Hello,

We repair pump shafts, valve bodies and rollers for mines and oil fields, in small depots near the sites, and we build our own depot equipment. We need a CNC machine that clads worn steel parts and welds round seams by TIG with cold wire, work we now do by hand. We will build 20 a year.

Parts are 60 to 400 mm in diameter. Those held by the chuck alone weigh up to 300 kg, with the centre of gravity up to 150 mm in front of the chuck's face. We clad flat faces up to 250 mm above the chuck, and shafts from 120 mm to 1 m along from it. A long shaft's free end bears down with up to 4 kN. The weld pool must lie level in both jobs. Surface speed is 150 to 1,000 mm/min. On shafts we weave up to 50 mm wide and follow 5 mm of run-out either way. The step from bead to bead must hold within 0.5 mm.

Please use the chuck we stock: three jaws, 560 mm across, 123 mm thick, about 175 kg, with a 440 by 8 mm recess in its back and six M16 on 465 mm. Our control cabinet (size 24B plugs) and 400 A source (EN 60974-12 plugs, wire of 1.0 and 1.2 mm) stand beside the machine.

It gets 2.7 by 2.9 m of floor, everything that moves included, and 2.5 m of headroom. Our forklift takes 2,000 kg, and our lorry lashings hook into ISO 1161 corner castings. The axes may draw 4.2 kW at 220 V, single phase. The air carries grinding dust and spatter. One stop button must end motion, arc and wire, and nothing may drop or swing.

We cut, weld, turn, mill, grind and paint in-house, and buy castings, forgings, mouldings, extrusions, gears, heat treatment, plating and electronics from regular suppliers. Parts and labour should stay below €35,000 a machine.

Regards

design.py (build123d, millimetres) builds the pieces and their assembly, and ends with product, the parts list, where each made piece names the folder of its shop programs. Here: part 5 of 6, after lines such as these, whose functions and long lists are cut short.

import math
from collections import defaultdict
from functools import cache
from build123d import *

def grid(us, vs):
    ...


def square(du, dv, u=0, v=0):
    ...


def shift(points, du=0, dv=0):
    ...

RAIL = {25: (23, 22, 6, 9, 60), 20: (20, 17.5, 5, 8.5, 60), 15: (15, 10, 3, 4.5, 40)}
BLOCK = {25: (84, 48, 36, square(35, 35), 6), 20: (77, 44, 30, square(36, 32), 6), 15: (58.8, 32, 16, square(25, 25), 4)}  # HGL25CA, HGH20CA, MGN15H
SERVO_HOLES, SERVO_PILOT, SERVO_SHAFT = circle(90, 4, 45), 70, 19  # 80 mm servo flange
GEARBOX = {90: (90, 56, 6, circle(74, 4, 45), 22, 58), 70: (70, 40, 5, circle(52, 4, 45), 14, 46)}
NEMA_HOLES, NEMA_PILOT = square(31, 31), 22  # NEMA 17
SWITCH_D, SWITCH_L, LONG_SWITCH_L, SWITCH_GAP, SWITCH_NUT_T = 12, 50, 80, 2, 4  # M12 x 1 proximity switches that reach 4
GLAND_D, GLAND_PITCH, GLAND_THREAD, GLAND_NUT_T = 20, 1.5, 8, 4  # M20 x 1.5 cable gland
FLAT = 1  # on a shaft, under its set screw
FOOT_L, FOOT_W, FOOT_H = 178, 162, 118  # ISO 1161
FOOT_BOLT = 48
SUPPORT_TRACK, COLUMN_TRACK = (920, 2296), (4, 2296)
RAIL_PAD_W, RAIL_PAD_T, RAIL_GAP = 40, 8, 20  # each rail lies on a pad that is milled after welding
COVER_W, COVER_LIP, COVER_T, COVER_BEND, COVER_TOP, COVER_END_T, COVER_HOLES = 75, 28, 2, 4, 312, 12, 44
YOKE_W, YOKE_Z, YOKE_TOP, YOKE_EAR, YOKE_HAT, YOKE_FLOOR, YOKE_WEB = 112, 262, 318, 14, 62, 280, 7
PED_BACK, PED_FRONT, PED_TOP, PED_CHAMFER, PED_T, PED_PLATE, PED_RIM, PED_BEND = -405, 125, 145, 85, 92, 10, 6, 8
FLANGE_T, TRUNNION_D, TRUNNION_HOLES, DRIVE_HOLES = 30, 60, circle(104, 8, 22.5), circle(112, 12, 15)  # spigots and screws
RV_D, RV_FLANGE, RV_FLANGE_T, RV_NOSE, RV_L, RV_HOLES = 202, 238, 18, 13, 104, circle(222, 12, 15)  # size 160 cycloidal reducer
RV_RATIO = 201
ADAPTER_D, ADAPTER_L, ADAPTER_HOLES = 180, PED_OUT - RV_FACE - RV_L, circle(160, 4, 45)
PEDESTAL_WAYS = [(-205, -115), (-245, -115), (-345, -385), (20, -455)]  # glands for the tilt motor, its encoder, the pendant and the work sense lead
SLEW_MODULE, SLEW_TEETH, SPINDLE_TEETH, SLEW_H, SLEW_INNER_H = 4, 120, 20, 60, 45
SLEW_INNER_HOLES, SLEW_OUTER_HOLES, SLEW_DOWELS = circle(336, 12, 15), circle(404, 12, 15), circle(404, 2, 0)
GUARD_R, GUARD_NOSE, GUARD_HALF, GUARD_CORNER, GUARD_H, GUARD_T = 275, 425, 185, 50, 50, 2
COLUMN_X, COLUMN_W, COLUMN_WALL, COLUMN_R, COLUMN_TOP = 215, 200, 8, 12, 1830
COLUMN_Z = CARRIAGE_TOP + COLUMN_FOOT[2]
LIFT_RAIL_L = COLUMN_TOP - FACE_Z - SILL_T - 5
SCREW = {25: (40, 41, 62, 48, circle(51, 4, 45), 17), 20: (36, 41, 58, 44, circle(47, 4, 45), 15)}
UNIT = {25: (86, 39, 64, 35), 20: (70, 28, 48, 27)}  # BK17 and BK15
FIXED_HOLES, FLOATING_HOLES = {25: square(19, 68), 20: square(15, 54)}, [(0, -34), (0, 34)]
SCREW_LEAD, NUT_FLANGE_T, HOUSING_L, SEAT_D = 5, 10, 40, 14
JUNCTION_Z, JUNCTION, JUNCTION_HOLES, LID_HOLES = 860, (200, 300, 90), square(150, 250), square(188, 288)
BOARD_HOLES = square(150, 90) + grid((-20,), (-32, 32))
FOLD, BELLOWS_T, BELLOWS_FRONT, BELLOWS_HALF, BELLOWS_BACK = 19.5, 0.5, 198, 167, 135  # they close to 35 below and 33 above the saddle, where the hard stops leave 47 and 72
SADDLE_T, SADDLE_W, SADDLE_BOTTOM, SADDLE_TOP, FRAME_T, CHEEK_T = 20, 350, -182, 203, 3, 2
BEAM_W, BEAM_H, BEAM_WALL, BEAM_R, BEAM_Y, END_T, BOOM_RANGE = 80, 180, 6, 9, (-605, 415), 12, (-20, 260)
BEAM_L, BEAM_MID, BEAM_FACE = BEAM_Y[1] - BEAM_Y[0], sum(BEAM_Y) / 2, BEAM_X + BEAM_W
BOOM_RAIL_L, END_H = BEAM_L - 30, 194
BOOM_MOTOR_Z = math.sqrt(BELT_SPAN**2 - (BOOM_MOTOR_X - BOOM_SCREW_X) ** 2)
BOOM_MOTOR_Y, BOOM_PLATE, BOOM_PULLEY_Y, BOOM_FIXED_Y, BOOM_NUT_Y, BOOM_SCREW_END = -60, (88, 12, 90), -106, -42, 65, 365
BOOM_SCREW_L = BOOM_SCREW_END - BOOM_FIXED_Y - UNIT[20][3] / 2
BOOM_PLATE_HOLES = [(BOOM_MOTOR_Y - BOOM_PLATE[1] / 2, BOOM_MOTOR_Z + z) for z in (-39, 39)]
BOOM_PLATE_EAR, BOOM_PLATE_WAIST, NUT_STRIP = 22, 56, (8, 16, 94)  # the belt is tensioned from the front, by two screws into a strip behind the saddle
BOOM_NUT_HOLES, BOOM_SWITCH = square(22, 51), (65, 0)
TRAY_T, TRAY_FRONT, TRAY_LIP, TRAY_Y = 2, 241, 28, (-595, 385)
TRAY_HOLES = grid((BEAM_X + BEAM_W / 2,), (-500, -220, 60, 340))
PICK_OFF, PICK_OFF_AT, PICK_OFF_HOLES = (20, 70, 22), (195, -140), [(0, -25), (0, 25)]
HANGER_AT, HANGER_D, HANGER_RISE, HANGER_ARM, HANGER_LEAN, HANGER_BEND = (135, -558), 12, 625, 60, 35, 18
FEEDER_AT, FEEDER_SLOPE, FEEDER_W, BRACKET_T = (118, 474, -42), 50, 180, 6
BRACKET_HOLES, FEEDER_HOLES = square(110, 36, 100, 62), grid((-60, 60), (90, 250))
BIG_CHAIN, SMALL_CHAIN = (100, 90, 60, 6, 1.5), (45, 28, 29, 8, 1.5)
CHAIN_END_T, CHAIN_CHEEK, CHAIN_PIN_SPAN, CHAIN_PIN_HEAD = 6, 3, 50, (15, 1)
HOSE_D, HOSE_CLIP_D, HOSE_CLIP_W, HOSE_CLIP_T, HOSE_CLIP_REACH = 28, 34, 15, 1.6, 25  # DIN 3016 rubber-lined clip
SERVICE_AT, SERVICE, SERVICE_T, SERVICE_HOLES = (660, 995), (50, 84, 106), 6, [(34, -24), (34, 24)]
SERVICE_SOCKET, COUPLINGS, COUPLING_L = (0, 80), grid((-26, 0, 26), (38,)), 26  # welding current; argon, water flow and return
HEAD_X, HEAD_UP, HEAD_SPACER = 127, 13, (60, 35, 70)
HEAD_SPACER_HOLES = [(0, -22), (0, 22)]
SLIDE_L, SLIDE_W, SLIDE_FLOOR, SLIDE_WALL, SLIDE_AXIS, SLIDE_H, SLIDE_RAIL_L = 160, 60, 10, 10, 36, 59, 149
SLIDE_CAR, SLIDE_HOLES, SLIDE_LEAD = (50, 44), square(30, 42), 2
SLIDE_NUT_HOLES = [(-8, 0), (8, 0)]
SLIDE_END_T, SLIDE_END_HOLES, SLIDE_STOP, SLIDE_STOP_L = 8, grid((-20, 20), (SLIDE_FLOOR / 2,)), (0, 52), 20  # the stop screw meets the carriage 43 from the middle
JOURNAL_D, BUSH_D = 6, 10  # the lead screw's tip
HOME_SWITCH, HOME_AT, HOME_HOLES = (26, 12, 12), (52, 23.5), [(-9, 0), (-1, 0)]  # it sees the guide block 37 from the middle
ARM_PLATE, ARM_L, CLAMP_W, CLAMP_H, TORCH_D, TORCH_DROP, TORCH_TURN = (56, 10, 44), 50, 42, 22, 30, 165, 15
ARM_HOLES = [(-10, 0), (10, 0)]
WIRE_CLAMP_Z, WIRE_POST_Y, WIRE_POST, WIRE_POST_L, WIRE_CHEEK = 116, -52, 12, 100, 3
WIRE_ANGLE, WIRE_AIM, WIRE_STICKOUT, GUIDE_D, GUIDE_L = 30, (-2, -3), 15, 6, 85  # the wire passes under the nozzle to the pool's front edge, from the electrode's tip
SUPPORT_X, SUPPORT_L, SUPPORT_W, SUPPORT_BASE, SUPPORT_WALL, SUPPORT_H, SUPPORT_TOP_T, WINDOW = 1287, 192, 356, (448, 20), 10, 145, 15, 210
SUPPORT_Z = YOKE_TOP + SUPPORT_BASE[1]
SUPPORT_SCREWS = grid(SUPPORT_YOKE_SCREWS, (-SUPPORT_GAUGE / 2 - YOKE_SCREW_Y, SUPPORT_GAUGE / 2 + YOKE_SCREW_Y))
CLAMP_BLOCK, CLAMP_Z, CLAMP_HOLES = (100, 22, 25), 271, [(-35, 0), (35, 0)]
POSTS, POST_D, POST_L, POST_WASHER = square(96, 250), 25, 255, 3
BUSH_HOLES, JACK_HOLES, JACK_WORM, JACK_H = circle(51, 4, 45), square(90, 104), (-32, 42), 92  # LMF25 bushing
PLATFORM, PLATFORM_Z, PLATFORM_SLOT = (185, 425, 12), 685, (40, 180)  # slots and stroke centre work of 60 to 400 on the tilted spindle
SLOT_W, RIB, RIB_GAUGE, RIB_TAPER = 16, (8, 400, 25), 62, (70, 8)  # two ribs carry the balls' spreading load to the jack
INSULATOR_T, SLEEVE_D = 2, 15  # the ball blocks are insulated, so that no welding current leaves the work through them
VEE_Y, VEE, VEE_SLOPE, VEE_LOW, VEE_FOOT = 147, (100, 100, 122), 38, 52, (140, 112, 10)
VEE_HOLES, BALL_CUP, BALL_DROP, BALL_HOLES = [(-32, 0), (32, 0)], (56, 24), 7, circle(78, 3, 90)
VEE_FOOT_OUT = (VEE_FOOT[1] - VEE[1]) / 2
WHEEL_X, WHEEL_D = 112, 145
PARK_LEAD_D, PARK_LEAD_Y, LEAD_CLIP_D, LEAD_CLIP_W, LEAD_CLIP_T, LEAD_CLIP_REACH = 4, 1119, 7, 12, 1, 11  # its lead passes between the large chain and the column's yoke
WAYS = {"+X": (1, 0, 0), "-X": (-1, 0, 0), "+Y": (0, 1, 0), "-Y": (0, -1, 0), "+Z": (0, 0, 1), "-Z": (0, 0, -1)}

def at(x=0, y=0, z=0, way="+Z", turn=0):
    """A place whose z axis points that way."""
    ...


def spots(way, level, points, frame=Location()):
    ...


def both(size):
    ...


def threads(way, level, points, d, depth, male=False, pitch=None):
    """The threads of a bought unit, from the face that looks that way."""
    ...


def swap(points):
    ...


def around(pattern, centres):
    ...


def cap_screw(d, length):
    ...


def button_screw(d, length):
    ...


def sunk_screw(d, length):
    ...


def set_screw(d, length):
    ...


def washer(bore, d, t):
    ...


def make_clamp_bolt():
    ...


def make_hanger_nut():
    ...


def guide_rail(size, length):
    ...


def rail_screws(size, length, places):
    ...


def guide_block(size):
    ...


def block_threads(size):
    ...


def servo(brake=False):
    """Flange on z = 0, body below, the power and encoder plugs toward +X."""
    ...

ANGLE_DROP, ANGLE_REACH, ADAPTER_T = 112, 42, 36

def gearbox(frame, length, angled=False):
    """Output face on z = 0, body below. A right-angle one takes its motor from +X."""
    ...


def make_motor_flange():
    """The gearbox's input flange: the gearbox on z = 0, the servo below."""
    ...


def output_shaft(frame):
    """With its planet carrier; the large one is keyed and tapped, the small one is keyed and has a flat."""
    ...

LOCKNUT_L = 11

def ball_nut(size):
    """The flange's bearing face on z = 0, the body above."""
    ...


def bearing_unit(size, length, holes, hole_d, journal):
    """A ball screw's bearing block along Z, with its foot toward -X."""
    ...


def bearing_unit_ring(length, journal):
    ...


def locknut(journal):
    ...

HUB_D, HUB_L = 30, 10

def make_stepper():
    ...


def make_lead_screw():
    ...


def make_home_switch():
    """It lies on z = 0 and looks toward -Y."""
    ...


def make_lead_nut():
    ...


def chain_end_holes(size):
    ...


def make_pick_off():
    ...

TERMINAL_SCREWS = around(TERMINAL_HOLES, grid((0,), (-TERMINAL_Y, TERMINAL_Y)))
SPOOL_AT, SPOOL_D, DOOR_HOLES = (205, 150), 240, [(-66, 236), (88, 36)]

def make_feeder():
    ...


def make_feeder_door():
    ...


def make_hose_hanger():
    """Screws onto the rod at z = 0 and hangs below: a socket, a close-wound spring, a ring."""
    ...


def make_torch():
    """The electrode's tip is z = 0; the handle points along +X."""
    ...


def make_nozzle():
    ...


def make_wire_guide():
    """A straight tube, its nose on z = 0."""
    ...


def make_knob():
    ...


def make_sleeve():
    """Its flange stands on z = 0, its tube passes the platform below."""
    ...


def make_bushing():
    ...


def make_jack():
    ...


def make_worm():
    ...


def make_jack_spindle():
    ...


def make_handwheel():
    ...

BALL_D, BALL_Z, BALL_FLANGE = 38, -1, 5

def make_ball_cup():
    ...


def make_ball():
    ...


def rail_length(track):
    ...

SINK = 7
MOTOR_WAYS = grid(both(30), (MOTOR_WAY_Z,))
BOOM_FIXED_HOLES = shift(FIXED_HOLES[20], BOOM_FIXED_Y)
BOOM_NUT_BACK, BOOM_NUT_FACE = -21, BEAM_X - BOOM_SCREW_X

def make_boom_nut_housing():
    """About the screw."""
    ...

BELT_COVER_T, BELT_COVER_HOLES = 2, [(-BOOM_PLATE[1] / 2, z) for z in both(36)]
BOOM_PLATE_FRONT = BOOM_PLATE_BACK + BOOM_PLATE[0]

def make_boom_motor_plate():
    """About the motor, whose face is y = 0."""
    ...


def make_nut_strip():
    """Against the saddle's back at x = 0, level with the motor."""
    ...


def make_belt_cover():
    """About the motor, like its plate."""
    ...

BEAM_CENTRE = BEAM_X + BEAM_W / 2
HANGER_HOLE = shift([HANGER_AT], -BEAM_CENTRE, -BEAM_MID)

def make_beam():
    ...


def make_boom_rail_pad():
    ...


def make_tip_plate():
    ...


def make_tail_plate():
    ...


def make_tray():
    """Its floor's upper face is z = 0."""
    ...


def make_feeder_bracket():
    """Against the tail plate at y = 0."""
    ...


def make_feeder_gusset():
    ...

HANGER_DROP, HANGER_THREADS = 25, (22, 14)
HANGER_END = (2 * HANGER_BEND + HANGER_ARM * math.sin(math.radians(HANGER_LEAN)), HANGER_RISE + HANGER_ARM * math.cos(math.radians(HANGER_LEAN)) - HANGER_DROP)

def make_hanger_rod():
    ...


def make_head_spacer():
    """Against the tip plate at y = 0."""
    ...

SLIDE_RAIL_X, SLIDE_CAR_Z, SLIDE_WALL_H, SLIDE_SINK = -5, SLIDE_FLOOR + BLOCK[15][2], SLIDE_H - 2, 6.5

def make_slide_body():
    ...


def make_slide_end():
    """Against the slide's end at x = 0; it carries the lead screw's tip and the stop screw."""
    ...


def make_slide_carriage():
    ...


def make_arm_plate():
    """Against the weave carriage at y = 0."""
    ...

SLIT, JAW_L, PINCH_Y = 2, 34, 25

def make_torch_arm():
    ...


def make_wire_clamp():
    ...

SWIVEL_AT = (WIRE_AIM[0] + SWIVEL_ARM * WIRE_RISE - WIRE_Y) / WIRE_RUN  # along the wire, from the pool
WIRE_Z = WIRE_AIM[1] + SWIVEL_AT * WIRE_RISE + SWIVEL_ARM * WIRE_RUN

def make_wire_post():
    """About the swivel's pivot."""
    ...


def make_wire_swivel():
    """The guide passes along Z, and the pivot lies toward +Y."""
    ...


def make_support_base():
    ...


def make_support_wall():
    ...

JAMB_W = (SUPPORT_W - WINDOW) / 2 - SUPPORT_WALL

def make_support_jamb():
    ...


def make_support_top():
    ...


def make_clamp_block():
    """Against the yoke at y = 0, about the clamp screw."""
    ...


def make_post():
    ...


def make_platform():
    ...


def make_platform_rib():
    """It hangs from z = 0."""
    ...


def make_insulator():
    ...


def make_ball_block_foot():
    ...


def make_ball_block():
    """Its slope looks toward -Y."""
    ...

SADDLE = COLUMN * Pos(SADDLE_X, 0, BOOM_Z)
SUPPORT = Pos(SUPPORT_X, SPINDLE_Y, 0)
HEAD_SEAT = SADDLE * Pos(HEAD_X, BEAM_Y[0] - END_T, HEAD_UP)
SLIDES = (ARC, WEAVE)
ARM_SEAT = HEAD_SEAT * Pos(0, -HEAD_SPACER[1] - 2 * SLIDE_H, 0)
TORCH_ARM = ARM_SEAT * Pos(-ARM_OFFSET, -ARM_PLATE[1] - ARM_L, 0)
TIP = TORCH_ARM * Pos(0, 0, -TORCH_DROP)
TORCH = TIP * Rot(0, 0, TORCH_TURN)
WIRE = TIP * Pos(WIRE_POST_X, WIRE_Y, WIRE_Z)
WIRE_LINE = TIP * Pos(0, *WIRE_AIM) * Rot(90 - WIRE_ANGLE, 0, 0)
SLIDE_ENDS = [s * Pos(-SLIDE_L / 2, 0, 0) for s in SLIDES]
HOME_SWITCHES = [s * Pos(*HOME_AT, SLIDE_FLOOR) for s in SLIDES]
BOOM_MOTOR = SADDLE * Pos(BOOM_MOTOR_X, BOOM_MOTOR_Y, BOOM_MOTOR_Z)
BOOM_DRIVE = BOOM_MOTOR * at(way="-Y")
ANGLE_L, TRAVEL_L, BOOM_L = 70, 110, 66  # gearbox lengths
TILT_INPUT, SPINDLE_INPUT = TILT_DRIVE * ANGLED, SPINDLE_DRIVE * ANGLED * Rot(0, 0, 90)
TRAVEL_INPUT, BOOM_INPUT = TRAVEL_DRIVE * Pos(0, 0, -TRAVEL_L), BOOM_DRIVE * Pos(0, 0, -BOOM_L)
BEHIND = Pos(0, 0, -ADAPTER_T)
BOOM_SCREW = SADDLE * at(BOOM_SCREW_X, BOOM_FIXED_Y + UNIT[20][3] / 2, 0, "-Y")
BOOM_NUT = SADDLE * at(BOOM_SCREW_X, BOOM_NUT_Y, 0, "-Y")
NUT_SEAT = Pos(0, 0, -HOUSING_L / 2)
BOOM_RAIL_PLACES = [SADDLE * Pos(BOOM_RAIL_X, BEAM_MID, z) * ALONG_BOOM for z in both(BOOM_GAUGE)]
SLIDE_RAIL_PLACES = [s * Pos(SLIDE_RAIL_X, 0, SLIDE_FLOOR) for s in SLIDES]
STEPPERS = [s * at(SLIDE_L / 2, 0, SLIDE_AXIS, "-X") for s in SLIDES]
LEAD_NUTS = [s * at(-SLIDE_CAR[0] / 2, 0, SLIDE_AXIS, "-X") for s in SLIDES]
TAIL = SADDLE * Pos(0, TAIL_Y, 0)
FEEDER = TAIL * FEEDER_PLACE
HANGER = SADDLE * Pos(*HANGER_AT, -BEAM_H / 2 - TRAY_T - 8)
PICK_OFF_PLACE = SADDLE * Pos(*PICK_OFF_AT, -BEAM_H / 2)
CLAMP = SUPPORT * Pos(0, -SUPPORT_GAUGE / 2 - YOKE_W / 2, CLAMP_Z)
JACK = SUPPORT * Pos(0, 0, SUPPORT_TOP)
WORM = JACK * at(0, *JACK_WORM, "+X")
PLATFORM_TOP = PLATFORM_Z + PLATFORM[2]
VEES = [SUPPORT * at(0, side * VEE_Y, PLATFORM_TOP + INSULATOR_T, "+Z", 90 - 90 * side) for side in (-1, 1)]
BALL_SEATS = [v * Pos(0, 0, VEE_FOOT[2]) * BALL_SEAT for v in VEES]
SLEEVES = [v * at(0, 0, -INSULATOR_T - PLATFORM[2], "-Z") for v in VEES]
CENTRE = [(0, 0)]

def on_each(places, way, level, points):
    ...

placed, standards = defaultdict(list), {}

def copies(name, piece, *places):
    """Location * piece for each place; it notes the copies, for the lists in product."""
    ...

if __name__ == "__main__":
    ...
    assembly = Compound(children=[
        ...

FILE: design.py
        *copies("Boom stop screw", button_screw(8, 16), *spots("-Z", -BOOM_SCREW_L - 3, CENTRE, BOOM_SCREW)),  # Boom stop screw
        *copies("Boom ball nut", ball_nut(20), BOOM_NUT * NUT_SEAT),  # Boom ball nut
        *copies("Boom nut housing", make_boom_nut_housing(), BOOM_NUT),  # Boom nut housing
        *copies("Boom nut screw", cap_screw(6, 20), *spots("-Z", -NUT_FLANGE_T, SCREW[20][4], BOOM_NUT * NUT_SEAT)),  # Boom nut screw
        *copies("Boom housing screw", cap_screw(6, 90), *spots("-X", BOOM_NUT_BACK, swap(BOOM_NUT_HOLES), BOOM_NUT)),  # Boom housing screw
        *copies("Boom fixed unit", bearing_unit(20, UNIT[20][3], FIXED_HOLES[20], 5, SCREW[20][5]), BOOM_SCREW * Pos(0, 0, UNIT[20][3] / 2)),  # Boom fixed unit
        *copies("Boom fixed ring", bearing_unit_ring(UNIT[20][3], SCREW[20][5]), BOOM_SCREW * Pos(0, 0, UNIT[20][3] / 2)),  # Boom fixed ring
        *copies("Boom locknut", locknut(SCREW[20][5]), BOOM_SCREW * Pos(0, 0, UNIT[20][3])),  # Boom locknut
        *copies("Boom unit screw", cap_screw(5, 35), *spots("-X", 0, BOOM_FIXED_HOLES, SADDLE)),  # Boom unit screw
        *copies("Boom motor plate", make_boom_motor_plate(), BOOM_MOTOR),  # Boom motor plate
        *copies("Nut strip", make_nut_strip(), SADDLE * Pos(0, BOOM_PLATE_HOLES[0][0], BOOM_MOTOR_Z)),  # Nut strip
        *copies("Boom plate screw", cap_screw(6, 50), *spots("+X", SADDLE_T + BOOM_PLATE_EAR, BOOM_PLATE_HOLES, SADDLE)),  # Boom plate screw
        *copies("Boom gearbox", gearbox(70, BOOM_L), BOOM_DRIVE),  # Boom gearbox
        *copies("Boom shaft", output_shaft(70), BOOM_DRIVE),  # Boom shaft
        *copies("Boom motor flange", make_motor_flange(), BOOM_INPUT),  # Boom motor flange
        *copies("Boom servo", servo(), BOOM_INPUT * BEHIND),  # Boom servo
        *copies("Boom gearbox screw", cap_screw(5, 20), *spots("+Z", BOOM_PLATE[1], GEARBOX[70][3], BOOM_DRIVE)),  # Boom gearbox screw
        *copies("Belt cover", make_belt_cover(), BOOM_MOTOR),  # Belt cover
        *copies("Belt cover screw", button_screw(4, 8), *spots("+X", BOOM_PLATE_FRONT + BELT_COVER_T, BELT_COVER_HOLES, BOOM_MOTOR)),  # Belt cover screw
        *copies("Beam", make_beam(), SADDLE * Pos(BEAM_CENTRE, BEAM_MID, 0)),  # Beam
        *copies("Tip plate", make_tip_plate(), SADDLE * Pos(0, BEAM_Y[0] - END_T, 0)),  # Tip plate
        *copies("Tail plate", make_tail_plate(), SADDLE * Pos(0, BEAM_Y[1], 0)),  # Tail plate
        *copies("Boom rail pad", make_boom_rail_pad(), *[r * at(0, 0, -RAIL_PAD_T, "+Z", 180) for r in BOOM_RAIL_PLACES]),  # Boom rail pad
        *copies("Boom rail", guide_rail(20, BOOM_RAIL_L), *BOOM_RAIL_PLACES),  # Boom rail
        *copies("Boom rail screw", cap_screw(5, 16), *rail_screws(20, BOOM_RAIL_L, BOOM_RAIL_PLACES)),  # Boom rail screw
        *copies("Tray", make_tray(), SADDLE * Pos(0, 0, -BEAM_H / 2)),  # Tray
        *copies("Tray screw", button_screw(5, 8), *spots("-Z", -BEAM_H / 2 - TRAY_T, TRAY_HOLES, SADDLE)),  # Tray screw
        *copies("Arc pick-off", make_pick_off(), PICK_OFF_PLACE),  # Arc pick-off
        *copies("Pick-off screw", button_screw(4, 8), *spots("-Z", -TRAY_T, PICK_OFF_HOLES, PICK_OFF_PLACE)),  # Pick-off screw
        *copies("Feeder bracket", make_feeder_bracket(), TAIL),  # Feeder bracket
        *copies("Feeder gusset", make_feeder_gusset(), TAIL * Pos(BEAM_FACE - 10, 0, 0)),  # Feeder gusset
        *copies("Bracket screw", cap_screw(6, 16), *spots("+Y", BRACKET_T, BRACKET_HOLES, TAIL)),  # Bracket screw
        *copies("Wire feeder", make_feeder(), FEEDER),  # Wire feeder
        *copies("Feeder door", make_feeder_door(), FEEDER * Pos(FEEDER_W / 2 - 2, 0, 0)),  # Feeder door
        *copies("Door screw", button_screw(4, 10), *spots("+X", FEEDER_W / 2, DOOR_HOLES, FEEDER)),  # Door screw
        *copies("Feeder screw", cap_screw(6, 16), *spots("-Z", -BRACKET_T, FEEDER_HOLES, FEEDER)),  # Feeder screw
        *copies("Hanger rod", make_hanger_rod(), HANGER),  # Hanger rod
        *copies("Hanger nut", make_hanger_nut(), HANGER * Pos(0, 0, 2)),  # Hanger nut
        *copies("Hose hanger", make_hose_hanger(), HANGER * Pos(0, *HANGER_END)),  # Hose hanger

        *copies("Head spacer", make_head_spacer(), HEAD_SEAT),  # Head spacer
        *copies("Head spacer screw", cap_screw(6, 35), *spots("-Y", SINK + 3 - HEAD_SPACER[1], HEAD_SPACER_HOLES, HEAD_SEAT)),  # Head spacer screw
        *copies("Slide body", make_slide_body(), *SLIDES),  # Slide body
        *copies("Slide screw", cap_screw(4, 20), *on_each(SLIDES, "+Z", SLIDE_FLOOR, SLIDE_HOLES)),  # Slide screw
        *copies("Slide rail", guide_rail(15, SLIDE_RAIL_L), *SLIDE_RAIL_PLACES),  # Slide rail
        *copies("Slide block", guide_block(15), *on_each(SLIDES, "+Z", SLIDE_FLOOR, CENTRE)),  # Slide block
        *copies("Slide rail screw", cap_screw(3, 12), *rail_screws(15, SLIDE_RAIL_L, SLIDE_RAIL_PLACES)),  # Slide rail screw
        *copies("Slide carriage", make_slide_carriage(), *on_each(SLIDES, "+Z", SLIDE_CAR_Z, CENTRE)),  # Slide carriage
        *copies("Slide carriage screw", cap_screw(3, 30), *on_each(SLIDES, "+Z", SLIDE_H - SLIDE_SINK, BLOCK[15][3])),  # Slide carriage screw
        *copies("Stepper", make_stepper(), *STEPPERS),  # Stepper
        *copies("Lead screw", make_lead_screw(), *STEPPERS),  # Lead screw
        *copies("Stepper screw", cap_screw(3, 50), *on_each(STEPPERS, "-Z", -40, NEMA_HOLES)),  # Stepper screw
        *copies("Lead nut", make_lead_nut(), *LEAD_NUTS),  # Lead nut
        *copies("Lead nut screw", cap_screw(3, 10), *on_each(LEAD_NUTS, "+Z", 3.5, SLIDE_NUT_HOLES)),  # Lead nut screw
        *copies("Slide end", make_slide_end(), *SLIDE_ENDS),  # Slide end
        *copies("Slide end screw", cap_screw(4, 16), *on_each(SLIDE_ENDS, "-X", -SLIDE_END_T, SLIDE_END_HOLES)),  # Slide end screw
        *copies("Slide stop screw", cap_screw(4, SLIDE_STOP_L), *on_each(SLIDE_ENDS, "-X", -SLIDE_END_T, [SLIDE_STOP])),  # Slide stop screw
        *copies("Slide bush", washer(JOURNAL_D + 0.04, BUSH_D + 0.03, SLIDE_END_T), *on_each(SLIDE_ENDS, "-X", 0, [(0, SLIDE_AXIS)])),  # Slide bush
        *copies("Home switch", make_home_switch(), *HOME_SWITCHES),  # Home switch
        *copies("Home switch screw", cap_screw(3, 20), *on_each(HOME_SWITCHES, "+Z", HOME_SWITCH[2], HOME_HOLES)),  # Home switch screw
        *copies("Arm plate", make_arm_plate(), ARM_SEAT),  # Arm plate
        *copies("Arm plate screw", cap_screw(4, 20), *spots("-Y", -ARM_PLATE[1], swap(SLIDE_HOLES), ARM_SEAT)),  # Arm plate screw
        *copies("Torch arm", make_torch_arm(), TORCH_ARM),  # Torch arm
        *copies("Torch arm screw", sunk_screw(5, 20), *spots("+Y", 0, ARM_HOLES, ARM_SEAT)),  # Torch arm screw
        *copies("Torch", make_torch(), TORCH),  # Torch
        *copies("Nozzle", make_nozzle(), TORCH),  # Nozzle
        *copies("Wire clamp", make_wire_clamp(), TIP * Pos(0, 0, WIRE_CLAMP_Z)),  # Wire clamp
        *copies("Pinch screw", cap_screw(5, 35), TORCH_ARM * at(CLAMP_W / 2, -PINCH_Y, 0, "+X"), TIP * at(CLAMP_W / 2, PINCH_Y, WIRE_CLAMP_Z, "+X")),  # Pinch screw
        *copies("Wire post", make_wire_post(), WIRE),  # Wire post
        *copies("Knob", make_knob(), WIRE * at(0, -WIRE_POST / 2, WIRE_CLAMP_Z - WIRE_Z, "-Y"), WIRE * at(WIRE_POST / 2, 0, 0, "+X")),  # Knob
        *copies("Wire swivel", make_wire_swivel(), WIRE_LINE * Pos(0, 0, SWIVEL_AT)),  # Wire swivel
        *copies("Wire guide", make_wire_guide(), WIRE_LINE * Pos(0, 0, WIRE_STICKOUT)),  # Wire guide
        *copies("Wire guide screw", set_screw(4, 6), WIRE_LINE * at(0, -GUIDE_D / 2 - 6, SWIVEL_AT, "-Y")),  # Wire guide screw

        *copies("Support base", make_support_base(), SUPPORT * Pos(0, 0, YOKE_TOP)),  # Support base
        *copies("Support screw", cap_screw(6, 30), *spots("+Z", SUPPORT_Z, SUPPORT_SCREWS, SUPPORT)),  # Support screw
        *copies("Support wall", make_support_wall(), *spots("+Z", SUPPORT_Z, grid((0,), both(SUPPORT_W - SUPPORT_WALL)), SUPPORT)),  # Support wall
        *copies("Support jamb", make_support_jamb(), *spots("+Z", SUPPORT_Z, square(SUPPORT_L - SUPPORT_WALL, WINDOW + JAMB_W), SUPPORT)),  # Support jamb
        *copies("Support top", make_support_top(), SUPPORT * Pos(0, 0, SUPPORT_Z + SUPPORT_H)),  # Support top
        *copies("Clamp block", make_clamp_block(), CLAMP),  # Clamp block
        *copies("Clamp block screw", cap_screw(6, 25), *spots("-Y", SINK - CLAMP_BLOCK[1], CLAMP_HOLES, CLAMP)),  # Clamp block screw
        *copies("Clamp screw", make_clamp_bolt(), CLAMP * at(0, (YOKE_W - RAIL[25][0]) / 2 - 70, 0, "-Y")),  # Clamp screw
        *copies("Bushing", make_bushing(), *spots("+Z", 0, POSTS, JACK)),  # Bushing
        *copies("Bushing screw", cap_screw(5, 20), *spots("+Z", 8, around(BUSH_HOLES, POSTS), JACK)),  # Bushing screw
        *copies("Jack", make_jack(), JACK),  # Jack
        *copies("Jack worm", make_worm(), WORM),  # Jack worm
        *copies("Jack spindle", make_jack_spindle(), SUPPORT * Pos(0, 0, PLATFORM_Z)),  # Jack spindle
        *copies("Jack screw", cap_screw(8, 25), *spots("+Z", 12, JACK_HOLES, JACK)),  # Jack screw
        *copies("Handwheel", make_handwheel(), WORM * Pos(0, 0, WHEEL_X)),  # Handwheel
        *copies("Handwheel screw", set_screw(6, 8), WORM * at(15 - FLAT, 0, WHEEL_X + 7, "+X")),  # Handwheel screw
        *copies("Post", make_post(), *spots("+Z", PLATFORM_Z - POST_L, POSTS, SUPPORT)),  # Post
        *copies("Post washer", washer(8.4, 32, POST_WASHER), *spots("-Z", PLATFORM_Z - POST_L, POSTS, SUPPORT)),  # Post washer
        *copies("Post washer screw", cap_screw(8, 16), *spots("-Z", PLATFORM_Z - POST_L - POST_WASHER, POSTS, SUPPORT)),  # Post washer screw
        *copies("Platform", make_platform(), SUPPORT * Pos(0, 0, PLATFORM_Z)),  # Platform
        *copies("Platform rib", make_platform_rib(), *spots("+Z", PLATFORM_Z, grid(both(RIB_GAUGE), (0,)), SUPPORT)),  # Platform rib
        *copies("Post screw", sunk_screw(8, 25), *spots("+Z", PLATFORM_TOP, POSTS, SUPPORT)),  # Post screw
        *copies("Spindle screw", sunk_screw(10, 30), *spots("+Z", PLATFORM_TOP, CENTRE, SUPPORT)),  # Spindle screw
        *copies("Insulator", make_insulator(), *[v * Pos(0, VEE_FOOT_OUT, -INSULATOR_T) for v in VEES]),  # Insulator
        *copies("Ball block foot", make_ball_block_foot(), *[v * Pos(0, VEE_FOOT_OUT, 0) for v in VEES]),  # Ball block foot
        *copies("Ball block", make_ball_block(), *on_each(VEES, "+Z", VEE_FOOT[2], CENTRE)),  # Ball block
        *copies("Ball block screw", sunk_screw(8, 25), *on_each(VEES, "-Z", 0, VEE_HOLES)),  # Ball block screw
        *copies("Slot sleeve", make_sleeve(), *SLEEVES),  # Slot sleeve
        *copies("Slot washer", washer(13, 37, 3), *on_each(SLEEVES, "+Z", INSULATOR_T, CENTRE)),  # Slot washer
        *copies("Slot screw", cap_screw(12, 45), *on_each(SLEEVES, "+Z", INSULATOR_T + 3, CENTRE)),  # Slot screw
        *copies("Ball cup", make_ball_cup(), *BALL_SEATS),  # Ball cup
        *copies("Ball", make_ball(), *on_each(BALL_SEATS, "+Z", BALL_Z, CENTRE)),  # Ball
        *copies("Ball cup screw", sunk_screw(5, 16), *on_each(BALL_SEATS, "+Z", BALL_FLANGE, BALL_HOLES)),  # Ball cup screw
        *copies("Servo screw", cap_screw(6, 20), *on_each((TILT_INPUT, SPINDLE_INPUT, TRAVEL_INPUT, BOOM_INPUT), "-Z", -ADAPTER_T - 10, SERVO_HOLES)),  # Servo screw
    ])

    def each(*names):
        """Copies by name: "Post" is all of them, "Post-2" one, "Post:1:2" the first and the second."""
        out = []
        for name in names:
            piece, *span = name.split(":")
            first, last = map(int, span) if span else (1, len(placed.get(piece, [])))
            out += [f"{piece}-{k}" for k in range(first, last + 1)] if last else [name]
        return out

    def put(way, travel, *names):
        return {"put": each(*names), "from": list(WAYS.get(way, way)), "travel": travel}

    def guided(name, *moves):
        return {"put": each(name), "path": [list(move) for move in moves]}

    def screw_down(way, screws, blocks, aside):
        """A rail's screws; for those under a block, the blocks are pushed along the rail."""
        def place(copy):
            name, k = copy.rsplit("-", 1)
            return placed[name][int(k) - 1].position

        under = [s for s in each(screws) if any((place(s) - place(b)).length < 52 for b in each(*blocks))]
        return [put(way, 100, *[s for s in each(screws) if s not in under]), {**put(way, 100, *under), "aside": dict.fromkeys(each(*blocks), list(aside))}]

    def one_by_one(way, travel, *names):
        return [put(way, travel, name) for name in each(*names)]

    def laid(*names, how="wound"):
        return [{"put": [name], "in_place": how} for name in each(*names)]

    def group(name, first, *steps):
        return {"group": name, "steps": [{"put": each(*first)}, *steps]}

    def joined(kind, piece, *others):
        return [[piece, other, kind] for other in each(*others)]

    def xyz(place, *local):
        return [round(v, 3) for v in (place * Pos(*local)).position]

    def heading(place, way="+Z"):
        return tuple(round(b - a, 3) for a, b in zip(place.position, (place * Pos(*WAYS[way])).position))

    def joint(name, kind, on, moves, place, way, span=None, **more):
        return {"name": name, "type": kind, "on": on, "moves": moves, "at": xyz(place), "axis": WAYS[way], **({"range": list(span)} if span else {}), **more}

    def made(material, finish, *names):
        return {name: {"folder": name.lower().replace(" ", "_"), "material": material, "finish": finish} for name in names}

    def bought(what, finish, grams, material="steel", **more):
        return {"bought": what, "finish": finish, "material": material, "grams": grams, **more}

    BLUE, WHITE, BLACK, DARK = "#1b3478 paint", "#e8e6e1 paint", "#17171a paint", "#3b3a3c paint"
    STEEL, STRONG, SHEET, ALU = "mild steel S235", "structural steel S355", "steel DC01", "aluminium 6061-T6"

    def gear_motor(axis, what, frame, case, flange, grams):
        screw, holes, length = GEARBOX[frame][2], GEARBOX[frame][3], GEARBOX[frame][5]
        return {
            f"{axis} gearbox": bought(what, case, grams[0], threads=threads("+Z", 0, holes, screw, 13)),
            f"{axis} shaft": bought(what, "steel", 900 if frame == 90 else 350, threads=threads("+Z", length, CENTRE, 8, 22) if frame == 90 else []),
            f"{axis} motor flange": bought(what, flange, 450, "aluminium", threads=threads("-Z", -ADAPTER_T, SERVO_HOLES, 6, 14)),
            f"{axis} servo": bought(what, BLACK, grams[1], "aluminium"),
        }

    def guide(axis, size, length, grams):
        what = f"linear guide slide, size {size} profile rail {length} long with ball blocks"
        return {f"{axis} rail": bought(what, "steel", round(length * grams[0])), f"{axis} block": bought(what, "steel", grams[1], threads=block_threads(size))}

    def screw_set(axis, size, grams):
        what, journal, length = f"ball screw {size} x 5 with flanged nut", SCREW[size][5], UNIT[size][3]
        unit = f"fixed bearing unit BK{journal}, paired angular contact bearings" + ", tapped foot" * (size == 20)
        tapped = threads("-X", -UNIT[size][1], swap(FIXED_HOLES[size]), 5, 30) if size == 20 else []
        return {
            f"{axis} ball screw": bought(what, "steel", grams, threads=threads("+Z", length + LOCKNUT_L + 1, CENTRE, journal, LOCKNUT_L + 1, True, 1)),
            f"{axis} ball nut": bought(what, "steel", 400),
            f"{axis} fixed unit": bought(unit, "blackened steel", 26 * length, threads=tapped),
            f"{axis} fixed ring": bought(unit, "steel", 80),
            f"{axis} locknut": bought(f"bearing locknut M{journal} x 1", "blackened steel", 30, threads=threads("+Z", LOCKNUT_L, CENTRE, journal, LOCKNUT_L, pitch=1)),
        }

    def switch(length):
        return bought(f"inductive proximity switch M12 x 1 x {length}, 4 mm on all metals, PNP, 24 V", "nickel", 25, "brass", threads=threads("+Z", -3, CENTRE, SWITCH_D, length - 7, True, 1))

    spacer = bought("hexagon spacer M6 x 50, male and female", "zinc steel", 32, threads=threads("+Z", GUARD_H, CENTRE, 6, 14) + threads("+Z", 0, CENTRE, 6, 10, True))
    pulley_thread = threads("+X", HUB_D / 2, [(0, HUB_L / 2)], 5, 8)
    REDUCER_NAME, SLEWING_NAME = f"cycloidal reducer size 160, ratio {RV_RATIO}, sealed", "slewing ring bearing, four-point contact, sealed, module 4, 120 teeth"
    CHUCK_NAME, JACK_NAME = "three-jaw scroll chuck 560", "worm gearbox screw jack 10 kN, 6:1, self-locking Tr24 x 5 lead screw"
    LIFT_MOTOR_NAME, STEPPER_NAME = "AC servo motor 220 V 750 W with encoder", "NEMA 17 stepper motor 24 V 1.7 A with Tr8 x 2 lead screw and nut"
    BIG_NAME, LIFT_CHAIN_NAME, BOOM_CHAIN_NAME = (f"{chain}, end brackets with steel thread inserts" for chain in ("enclosed drag chain 90 x 100, R 116", "drag chain 28 x 45, R 75, 23 links", "drag chain 28 x 45, R 75, 25 links"))
    PENDANT_NAME, TORCH_NAME, FEEDER_NAME = "operator pendant 24 V with two-channel stop button", "water-cooled TIG torch 400 A", "cold wire feeder 24 V, 1.0 and 1.2 mm, with enclosed 5 kg spool"
    BRAKE_NAME = "spring-applied brake size 06, 4 N m, released by 24 V 20 W"
    BRUSH_NAME, BALL_NAME = "insulated brush holder with sprung copper-graphite brush 25 x 40, 250 A", "flanged ball transfer unit 38"
    small_end = threads("+Z", CHAIN_END_T, chain_end_holes(SMALL_CHAIN), 5, CHAIN_END_T)

    pieces = {
        **made(STEEL, BLUE, "Side tube", "End tube", "Cross rib", "Front deck", "Rear deck", "Corner pad", "Middle pad", "Support rail pad", "Column rail pad", "Rack pad", "Positioner base", "Travel stop"),
        **made(STEEL, BLUE, "Pedestal foot", "Near outer plate", "Near inner plate", "Far inner plate", "Far outer plate", "Pedestal rim", "Tilt stop"),
        "Tilt striker": {"folder": "tilt_stop", "material": STEEL, "finish": WHITE},
        "Lift stop": {"folder": "travel_stop", "material": STEEL, "finish": WHITE},
        **made(STEEL, WHITE, "Box top", "Near box side", "Far box side", "Box end", "Box rib", "Column foot", "Column tube", "Gusset", "Column face", "Lift rail pad", "Column cap", "Carriage"),
        **made(STEEL, WHITE, "Beam", "Boom rail pad", "Tip plate", "Tail plate", "Feeder bracket", "Feeder gusset", "Support base", "Support wall", "Support jamb", "Support top"),
        **made(SHEET, WHITE, "Box bottom", "Guard lid", "Nose lid", "Guard band", "Guard nose", "Tray"),
        **made(SHEET, BLACK, "Gland plate", "Hood", "Pulley guard", "Saddle frame", "Saddle cheek", "Belt cover"),
        **made(STEEL, BLACK, "Cover end", "Sill", "Chain arm", "Column clip", "Saddle tab", "Chain bridge", "Lift motor plate", "Boom motor plate", "Service bracket", "Park bracket"),
        **made(STEEL, "blackened steel", "Saddle", "Nut strip", "Skirt", "Faceplate", "Register", "Clamp block", "Peg"),
        **made(STRONG, DARK, "Platform", "Platform rib"),
        **made("phenolic laminate", "#3a2a20 plastic", "Insulator"),
        **made(STRONG, WHITE, "Support rail cover", "Column rail cover"),
        **made(STEEL, DARK, "Ball block", "Ball block foot"),
        **made("steel C45", "zinc steel", "Hanger rod"),
        **made("steel C45", "blackened steel", "Bearing housing", "Bearing cap", "Trunnion", "Drive flange", "Motor adapter"),
        **made("alloy steel 42CrMo4", "blackened steel", "Spindle pinion", "Travel pinion"),
        **made("hardened shaft steel", "chrome", "Post"),
        **made("copper", "copper", "Return ring"),
        **made(ALU, "black anodised aluminium", "Support yoke", "Column yoke"),
        **made(ALU, "aluminium", "Earth block", "Lift nut housing", "Boom nut housing", "Block spacer", "Head spacer", "Slide body", "Slide end", "Slide carriage", "Arm plate", "Torch arm", "Wire clamp", "Wire post", "Wire swivel"),
        **made("FR4", "green", "Arc board"),
        **{name: {"bought": label, "finish": "blackened steel"} for name, label in standards.items() if label},

        **gear_motor("Tilt", "AC servo motor 220 V 750 W with brake, encoder and right-angle planetary gearbox 10:1", 90, "steel", "aluminium", (4200, 3600)),
        **gear_motor("Spindle", "AC servo motor 220 V 750 W with brake, encoder and right-angle planetary gearbox 60:1", 90, "steel", "aluminium", (4800, 3600)),
        **gear_motor("Travel", "AC servo motor 220 V 750 W with encoder and planetary gearbox 30:1", 90, "steel", "aluminium", (3200, 2800)),
        **gear_motor("Boom", "AC servo motor 220 V 750 W with encoder and planetary gearbox 5:1", 70, "#b5a272 paint", "#8e1622 paint", (1100, 2800)),
        **guide("Support", 25, rail_length(SUPPORT_TRACK), (3.2, 450)),
        **guide("Column", 25, rail_length(COLUMN_TRACK), (3.2, 450)),
        **guide("Lift", 25, LIFT_RAIL_L, (3.2, 450)),
        **guide("Boom", 20, BOOM_RAIL_L, (2.2, 300)),
        **guide("Slide", 15, SLIDE_RAIL_L, (1.06, 92)),
        **screw_set("Lift", 25, 3600),
        **screw_set("Boom", 20, 1000),
        **dict.fromkeys(("Tilt switch", "Index switch", "Lift switch", "Boom switch"), switch(SWITCH_L)),
        "Travel switch": switch(LONG_SWITCH_L),
        "Park switch": {**switch(SWITCH_L), "bought": f"fail-safe inductive switch M12 x 1 x {SWITCH_L}, two safety outputs, 24 V"},
        "Lead clip": bought(f"rubber-lined hose clip DIN 3016, {PARK_LEAD_D} x {LEAD_CLIP_W}, for M5", "zinc steel", 3),
        "Rack brush": bought("block brush 12 x 28 x 38, with brass bristles 17 long on one side", "black plastic", 30, "PA6"),
        "Switch nut": bought("locknut M12 x 1 for a proximity switch", "nickel", 4, "brass", threads=threads("+Z", SWITCH_NUT_T, CENTRE, SWITCH_D, SWITCH_NUT_T, pitch=1)),
        **dict.fromkeys(("Guard spacer", "Hood spacer", "Index flag"), spacer),
        **dict.fromkeys(("Pinion washer", "Post washer", "Boom stop washer"), bought("large washer 8.4 x 32 x 3", "zinc steel", 18)),
        **{f"{name} bellows": bought(f"pleated way cover of flame-resistant cloth {BELLOWS_T}, {name.lower()}", "#1a1a1d fabric", 400, "fabric") for name in ("Lower", "Upper", "Front", "Rear")},
        "Slot washer": bought("large washer 13 x 37 x 3", "zinc steel", 22),
        "Slot sleeve": bought("flanged insulating sleeve for M12", "#b9b57a plastic", 8, "glass epoxy"),
        "Key": bought("parallel key DIN 6885 A 5 x 5 x 16", "steel", 3),
        "Circlip": bought("circlip DIN 471 14 x 1", "blackened steel", 1, "spring steel"),
        "Pendant hook": bought("shoulder screw ISO 7379 12 x 40, M10", "blackened steel", 55, threads=threads("+Z", 0, CENTRE, 10, 16, True)),
        "Foot": bought("corner casting ISO 1161, top tapped M12", "#8f948f paint", 11000, "cast steel", threads=threads("+Z", FOOT_H, [(0, -FOOT_BOLT)], 12, 28)),
        "Rack": bought("hardened gear rack, module 2, 20 x 20 x 1600", "blackened steel", 4500),
        "Connector": bought("heavy connector size 24B, keyed, bulkhead housing and hood, modules for two motors with brakes, two encoders and 24 signal pins", "#77797b paint", 750, "aluminium"),
        "Deck connector": bought("heavy connector size 24B, keyed, surface housing with side gland and hood, 46 pins 16 A", "#77797b paint", 950, "aluminium"),
        "Weld socket": bought("insulated welding cable socket EN 60974-12, 70 to 95, 400 A", "black plastic", 220, "brass"),
        "Hose coupling": bought("self-sealing quick coupling size 5, bulkhead thread M12 x 1, hose tail 8", "brass", 45, "brass", threads=threads("+Z", 0, CENTRE, SWITCH_D, SERVICE_T, True, 1)),
        "Reducer case": bought(REDUCER_NAME, "blackened steel", 10500, threads=threads("+Z", RV_L, ADAPTER_HOLES, 8, 18)),
        "Reducer output": bought(REDUCER_NAME, "steel", 11000, threads=threads("-Z", 0, DRIVE_HOLES, 12, 26)),
        "Reducer input": bought(REDUCER_NAME, "steel", 600),
        "Bearing outer ring": bought("self-aligning ball bearing 2210-2RS", "steel", 370),
        "Bearing inner ring": bought("self-aligning ball bearing 2210-2RS", "steel", 200),
        "Pendant": bought(PENDANT_NAME, "#66696b plastic", 1100, "ABS"),
        "Pendant panel": bought(PENDANT_NAME, "#8d6a5a plastic", 150, "PC"),
        "Stop button": bought(PENDANT_NAME, "#9a2a22 plastic", 30, "PC"),
        "Cable gland": bought("cable gland M20 x 1.5 with cord grip, its insert pierced for its leads", "nickel", 35, "brass", threads=threads("+Z", 0, CENTRE, GLAND_D, GLAND_THREAD, True, GLAND_PITCH)),
        "Gland nut": bought("locknut M20 x 1.5 for a cable gland", "nickel", 6, "brass", threads=threads("+Z", 0, CENTRE, GLAND_D, GLAND_NUT_T, pitch=GLAND_PITCH)),
        "Earth lug": bought("serrated ring terminal M6, protective earth", "tin", 3, "copper"),
        "Slewing inner ring": bought(SLEWING_NAME, "steel", 13500),
        "Slewing outer ring": bought(SLEWING_NAME, "steel", 25000, threads=threads("+Z", SLEW_H, SLEW_OUTER_HOLES, 10, 22)),
        "Brush holder": bought(BRUSH_NAME, "brass", 950, "brass"),
        "Brush": bought(BRUSH_NAME, "#5b4034 paint", 225, "copper graphite"),
        "Chuck": bought(CHUCK_NAME, "steel", 165000),
        "Chuck pinion": bought(CHUCK_NAME, "blackened steel", 700),
        "Jaw": bought(CHUCK_NAME, "steel", 3200),
        "Workpiece": bought("steel hub, the customer's work", "#6c6c70 paint", 5500, prop=True),
        "Lift floating unit": bought("floating bearing unit BF17", "blackened steel", 650),
        "Lift floating ring": bought("floating bearing unit BF17", "steel", 40),
        "Lift servo": bought(LIFT_MOTOR_NAME, BLACK, 2000, "aluminium"),
        "Lift rotor": bought(LIFT_MOTOR_NAME, "steel", 800),
        "Lift brake": bought(BRAKE_NAME, "zinc steel", 850),
        "Brake rotor": bought(BRAKE_NAME, "steel", 90),
        "Motor pulley": bought("timing pulley HTD 5M, 22 teeth, bore 19 with keyway", "aluminium", 55, "aluminium", threads=threads("+X", HUB_D / 2, [(0, HUB_L / 2)], 5, 5.5)),
        "Pulley": bought("timing pulley HTD 5M, 22 teeth, bore 14 with keyway", "aluminium", 65, "aluminium", threads=pulley_thread),
        "Belt": bought("timing belt HTD 420-5M-15", "black rubber", 25, "rubber CR"),
        "Junction box": bought("die-cast junction box 200 x 300 x 90 with a cable gland for each lead", "#77797b paint", 2000, "aluminium", threads=threads("+Z", JUNCTION[2], LID_HOLES, 4, 12) + threads("+Z", 13, BOARD_HOLES, 3, 9) + threads("+Z", 13, TERMINAL_SCREWS, 4, 9)),
        "Terminal strip": bought("screw terminal strip, 20 ways, 24 A", "#8d9094 plastic", 150, "PA6"),
        "Junction lid": bought("lid for the junction box, with gasket", "#77797b paint", 490, "aluminium"),
        "Drag chain": bought(BIG_NAME, "#1c1d22 plastic", 4200, "PA6-GF30"),
        "Chain fixed end": bought(BIG_NAME, "#1c1d22 plastic", 200, "PA6-GF30"),
        "Chain moving end": bought(BIG_NAME, "#1c1d22 plastic", 200, "PA6-GF30", threads=threads("+Z", CHAIN_END_T, chain_end_holes(BIG_CHAIN), 6, CHAIN_END_T)),
        "Lift chain": bought(LIFT_CHAIN_NAME, "#1c1d22 plastic", 350, "PA6-GF30"),
        "Lift chain end": bought(LIFT_CHAIN_NAME, "#1c1d22 plastic", 35, "PA6-GF30", threads=small_end),
        "Boom chain": bought(BOOM_CHAIN_NAME, "#1c1d22 plastic", 380, "PA6-GF30"),
        "Boom chain end": bought(BOOM_CHAIN_NAME, "#1c1d22 plastic", 35, "PA6-GF30", threads=small_end),
        "Wire feeder": bought(FEEDER_NAME, "#2d2d31 plastic", 13000, "PA6-GF30", threads=threads("-Z", 0, FEEDER_HOLES, 6, 12) + threads("+X", FEEDER_W / 2 - 2, DOOR_HOLES, 4, 10)),
        "Feeder door": bought(FEEDER_NAME, "#0b7fd4 paint", 700),
        "Hose clip": bought(f"rubber-lined hose clip DIN 3016, {HOSE_D} x {HOSE_CLIP_W}, for M6", "zinc steel", 20),
        "Hose hanger": bought("sprung hose hanger with ring, M12", "#5d6068 paint", 120, threads=threads("+Z", 12, CENTRE, HANGER_D, 14)),
        "Stepper": bought(STEPPER_NAME, BLACK, 240),
        "Lead screw": bought(STEPPER_NAME, "steel", 110),
        "Lead nut": bought(STEPPER_NAME, "brass", 12, "brass"),
        "Slide bush": bought("sintered bronze bush ISO 2795, 6 x 10 x 8", "bronze", 3, "sintered bronze"),
        "Home switch": bought("inductive proximity switch 26 x 12 x 12, PNP, 24 V", "black plastic", 10, "PBT"),
        "Arc pick-off": bought("potted arc voltage pick-off: choke against 10 kV ignition, fuse 1 A", "black plastic", 90, "PA6", threads=threads("-Z", 0, PICK_OFF_HOLES, 4, 8)),
        "Torch": bought(TORCH_NAME, "black rubber", 450, "phenolic"),
        "Nozzle": bought(TORCH_NAME, "#f0a0ac paint", 40, "ceramic"),
        "Knob": bought("knurled thumb screw M5 x 20", "aluminium", 12, threads=threads("+Z", 0, CENTRE, 5, 20, True)),
        "Wire guide": bought("straight wire guide tube 6 x 85, for 1.2 mm wire", "copper", 18, "copper"),
        "Bushing": bought("flanged linear ball bushing LMF25", "steel", 340),
        "Jack": bought(JACK_NAME, "#5c6f58 paint", 3200, "cast iron"),
        "Jack worm": bought(JACK_NAME, "steel", 500),
        "Jack spindle": bought(JACK_NAME, "steel", 900, threads=threads("+Z", 0, CENTRE, 10, 24)),
        "Handwheel": bought("three-spoke handwheel 145 with crank handle", "chrome", 700, "cast iron", threads=threads("+X", 15, [(0, 7)], 6, 8)),
        "Ball cup": bought(BALL_NAME, "#cfc8a4 paint", 600),
        "Ball": bought(BALL_NAME, "chrome", 225),
    }
    pieces["Hanger rod"]["threads"] = threads("-Z", 0, CENTRE, HANGER_D, HANGER_THREADS[0], True) + threads("-Z", HANGER_END[1], [(0, HANGER_END[0])], HANGER_D, HANGER_THREADS[1], True)
    pieces["Boom ball screw"]["threads"] += threads("-Z", -BOOM_SCREW_L, CENTRE, 8, 18)
    pieces["Column tube"]["threads"] = threads("-X", -COLUMN_W / 2, shift(MOTOR_WAYS, 0, -COLUMN_Z), GLAND_D, COLUMN_WALL, pitch=GLAND_PITCH)
    pieces["Beam"]["threads"] = threads("-Z", -BEAM_H / 2, HANGER_HOLE, HANGER_D, BEAM_WALL)
    pieces["Far outer plate"]["threads"] = threads("-Y", 0, PEDESTAL_WAYS, GLAND_D, PED_PLATE, pitch=GLAND_PITCH)
    pieces["Service bracket"]["threads"] = threads("-X", 0, COUPLINGS, SWITCH_D, SERVICE_T, pitch=1)
    pieces["Lifting plug"]["finish"] = BLUE

    SUPPORT_RANGE = (SUPPORT_TRACK[0] + COVER_END_T + SUPPORT_L / 2 - SUPPORT_X, SUPPORT_TRACK[1] - COVER_END_T - SUPPORT_L / 2 - SUPPORT_X)
    HEIGHT_RANGE = (SUPPORT_Z - (PLATFORM_Z - POST_L - POST_WASHER - 8), SUPPORT_Z + SUPPORT_H - (PLATFORM_Z - POST_L))
    CLAMP_OUT = (YOKE_W - RAIL[25][0]) / 2 + CLAMP_BLOCK[1] + 1
    SLIDE_ENDS_AT = (SLIDE_STOP_L - SLIDE_END_T + (SLIDE_CAR[0] - SLIDE_L) / 2, (SLIDE_L - BLOCK[15][0]) / 2 - SLIDE_WALL)  # the stop screw and the motor's wall
    JACK_FEED = 5 / 6 / 360  # mm a degree of the handwheel
    SLOPE_DOWN = heading(FEEDER, "-Z")

    def slide_steps(k, toward_motor):
        away = ("+" if toward_motor[0] == "-" else "-") + toward_motor[1]
        two, four = f":{2 * k - 1}:{2 * k}", f":{4 * k - 3}:{4 * k}"
        return [
            put("-Y", 80, f"Slide body-{k}"), put("-Y", 80, "Slide screw" + four),
            put("-Y", 80, f"Slide rail-{k}", f"Slide block-{k}"), put("-Y", 80, f"Slide rail screw-{4 * k - 3}", f"Slide rail screw-{4 * k}"),
            *[{**put("-Y", 80, f"Slide rail screw-{n}"), "aside": {f"Slide block-{k}": [25 * v for v in WAYS[way]]}} for n, way in ((4 * k - 2, toward_motor), (4 * k - 1, away))],
            put("-Y", 80, f"Slide carriage-{k}"), put("-Y", 80, "Slide carriage screw" + four),
            put(toward_motor, 200, f"Stepper-{k}", f"Lead screw-{k}"), put(toward_motor, 80, "Stepper screw" + four),
            put(away, 90, f"Lead nut-{k}"), put(away, 90, "Lead nut screw" + two),
            group(f"slide end {k}", [f"Slide end-{k}"], put(away, 30, f"Slide bush-{k}", f"Slide stop screw-{k}")), put(away, 40, f"@slide end {k}"), put(away, 40, "Slide end screw" + two),
            put("-Y", 80, f"Home switch-{k}"), put("-Y", 80, "Home switch screw" + two),
        ]

    def slide_frame(k):
        counts = {1: ("Slide body", "Slide rail", "Stepper", "Slide end", "Slide bush", "Slide stop screw", "Home switch"), 2: ("Slide end screw", "Home switch screw"), 4: ("Slide screw", "Slide rail screw", "Stepper screw")}
        return [f"{name}:{n * (k - 1) + 1}:{n * k}" for n, names in counts.items() for name in names]

    def gear_motor_group(axis, k, place):
        back = heading(place, "-Z")
        return group(f"{axis} motor", (f"{axis} gearbox", f"{axis} shaft", f"{axis} motor flange", f"{axis} servo"), put(back, 200, f"Servo screw:{4 * k - 3}:{4 * k}"))

    order = [
        group("bed", ["Side tube-1"],
              *one_by_one("+Y", 100, "End tube", "Cross rib", "Side tube-2"), put("-Z", 50, "Corner pad", "Middle pad"),
              *one_by_one("+Z", 50, "Front deck", "Rear deck"), put("+Z", 50, "Support rail pad", "Column rail pad", "Positioner base"), put("+Z", 50, "Rack pad", "Travel stop")),
        {"put": each("Foot")}, put("+Z", 200, "@bed"), put("+Z", 200, "Foot screw"),
        put("+Z", 100, "Support rail", "Support block"), put("+Z", 100, "Column rail", "Column block"), *screw_down("+Z", "Bed rail screw", ["Support block", "Column block"], (500, 0, 0)),
        put("+Z", 100, "Rack"), put("+Z", 100, "Rack screw", "Travel dog"),
        put("+Z", 100, "Support yoke", "Column yoke"), put("+Z", 100, "Support yoke screw", "Column yoke screw"),
        put("+Z", 100, "Cover end"), put("+Z", 100, "Support rail cover", "Column rail cover"), put("+Z", 100, "Cover screw"),
        put("+Z", 100, "Earth block", "Earth lug-1", "Deck connector", "Lifting plug"), put("+Z", 100, "Earth screw", "Lug screw-1", "Connector screw:1:8"),
        group("services", ["Service bracket"], put("-X", 80, "Weld socket-1", "Hose coupling"), put("-X", 40, "Weld socket screw:1:2")), put("+Z", 120, "@services"), put("+Z", 120, "Service bracket screw"),
        put("+Z", 100, "Park bracket", "Lead clip"), put("+Z", 60, "Park bracket screw", "Lead clip screw"), put("+Y", 60, "Park switch"), put("+Y", 60, "Switch nut-8"),
        put("-Y", 60, "Clamp block"), put("-Y", 60, "Clamp block screw"), put("-Y", 100, "Clamp screw"),

        group("far pedestal", ["Far inner plate"], *one_by_one("+Y", 100, "Pedestal rim:3:4", "Far outer plate"), put("-Z", 50, "Pedestal foot-2"), put("-Y", 60, "Tilt stop")),
        put("+Z", 200, "@far pedestal"), put("+Z", 60, "Pedestal screw:9:16"),
        group("glands", ["Gland plate"], put("-Y", 30, "Cable gland:1:4"), put("+Y", 30, "Gland nut:1:4")),
        put("-Y", 60, "Tilt switch"), put("-Y", 30, "Switch nut:1:2"), put("-Y", 100, "@glands"), put("-Y", 60, "Gland screw"),
        put("+Y", 100, "Connector", "Weld socket-2", "Cable gland:11:14"), put("+Y", 100, "Connector screw:9:12", "Weld socket screw:3:4"),
        put("-Y", 150, "Reducer case", "Reducer output", "Reducer input"), put("-Y", 60, "Reducer screw"),
        gear_motor_group("Tilt", 1, TILT_INPUT),
        group("tilt drive", ["Motor adapter"], put("+Y", 100, "@Tilt motor"), put("-Y", 80, "Tilt gearbox screw")),
        put("+Y", 200, "@tilt drive"), put("+Y", 200, "Adapter screw"), put("-Y", 120, "Input screw"),

        gear_motor_group("Spindle", 2, SPINDLE_INPUT),
        group("box", ["Box top"],
              put("-Z", 260, "Near box side", "Far box side"), put("-Z", 260, "Box rib"), put("-Z", 260, "Box end"), put("+Y", 60, "Tilt striker"),
              put("-Z", 320, "@Spindle motor"), put("+Z", 60, "Spindle gearbox screw"), put("+Z", 80, "Spindle pinion"), put("+Z", 40, "Pinion washer-1"), put("+Z", 40, "Pinion screw-1"),
              put("+Z", 100, "Slewing inner ring", "Slewing outer ring"), put("+Z", 100, "Slewing screw"),
              put("-Z", 160, "Brush holder", "Brush"), put("-Z", 100, "Brush holder screw", "Index switch", "Earth lug-2"), put("-Z", 40, "Switch nut-3", "Lug screw-2"), put("+Z", 100, "Guard spacer"),
              put("-Y", 50, "Trunnion"), put("+Y", 60, "Trunnion screw"), put("+Y", 60, "Peg-1"), put("+Y", 80, "Peg screw-1")),
        put("-Y", 60, "Drive flange"), {"put": ["@box"], "path": [[0, -80, 0], [0, 0, 400]]}, guided("Drive screw", (0, -90, 0), (0, 0, -260), (700, 0, 0)),
        group("box bottom", ["Box bottom"], put("-Z", 30, "Cable gland:7:10"), put("+Z", 30, "Gland nut:5:8")), put("-Z", 60, "@box bottom"), put("-Z", 40, "Box bottom screw"),
        group("near pedestal", ["Near inner plate"], *one_by_one("-Y", 100, "Pedestal rim:1:2", "Near outer plate"), put("-Z", 50, "Pedestal foot-1")),
        put("-Y", 300, "@near pedestal"), put("+Z", 60, "Pedestal screw:1:8"),
        put("-Y", 130, "Bearing housing"), put("-Y", 80, "Bearing outer ring", "Bearing inner ring"), put("-Y", 60, "Bearing cap"), put("-Y", 60, "Bearing cap screw"),
        put("+Z", 60, "Pedestal dowel"), put("-Y", 80, "Pendant hook"), {"put": each("Pendant", "Pendant panel", "Stop button"), "path": [[0, 0, 4.5], [0, -100, 0]]},
        group("guard", ["Guard lid"], put("-Z", 80, "Guard band")), put("+Z", 120, "@guard"), put("+Z", 40, "Guard screw:3:6"),
        group("faceplate", ["Faceplate"], put("-Z", 40, "Return ring"), put("-Z", 40, "Return ring screw", "Index flag"), put("-Z", 40, "Index target")),
        put("+Z", 80, "Skirt"), put("+Z", 80, "@faceplate"), put("+Z", 80, "Faceplate screw"), put("+Z", 60, "Faceplate dowel"),
        put("+Z", 40, "Register"), put("+Z", 50, "Register dowel"), put("+Z", 50, "Register screw"),
        put("+Z", 100, "Chuck", "Chuck pinion", "Jaw"), put("+Z", 160, "Chuck screw"), put("+Z", 120, "Workpiece"),
        group("nose", ["Nose lid"], *one_by_one("-Z", 80, "Guard nose")), put("+X", 320, "@nose"), put("+Z", 40, "Guard screw:1:2"),

        gear_motor_group("Travel", 3, TRAVEL_INPUT),
        group("carriage", ["Carriage"], put("+Z", 100, "@Travel motor"), put("-Z", 60, "Travel gearbox screw"), put("-Z", 80, "Travel pinion"),
              put("-Z", 40, "Pinion washer-2"), put("-Z", 40, "Pinion screw-2"), put("-Z", 100, "Travel switch"), put("-Z", 80, "Switch nut-4"),
              put("-Z", 60, "Rack brush"), put("-Z", 80, "Rack brush screw")),
        put("+Z", 150, "@carriage"), put("+Z", 60, "Carriage screw"),
        group("lift screw", ["Lift ball screw", "Lift ball nut"], put("+Z", 600, "Lift nut housing"), put("-Z", 60, "Lift nut screw"),
              put("+Z", 120, "Lift fixed unit", "Lift fixed ring"), put("+Z", 80, "Lift locknut"), put("-Z", 100, "Lift floating unit", "Lift floating ring"), put("-Y", 20, "Key:1:2")),
        group("lift motor", ["Lift motor plate"], put("-Z", 60, "Lift servo", "Lift rotor"), put("-Z", 200, "Lift servo screw"), put("+Z", 60, "Motor pulley"), put("+Y", 100, "Pulley screw-1")),
        group("hood", ["Hood"], put("-Z", 40, "Pulley guard")),
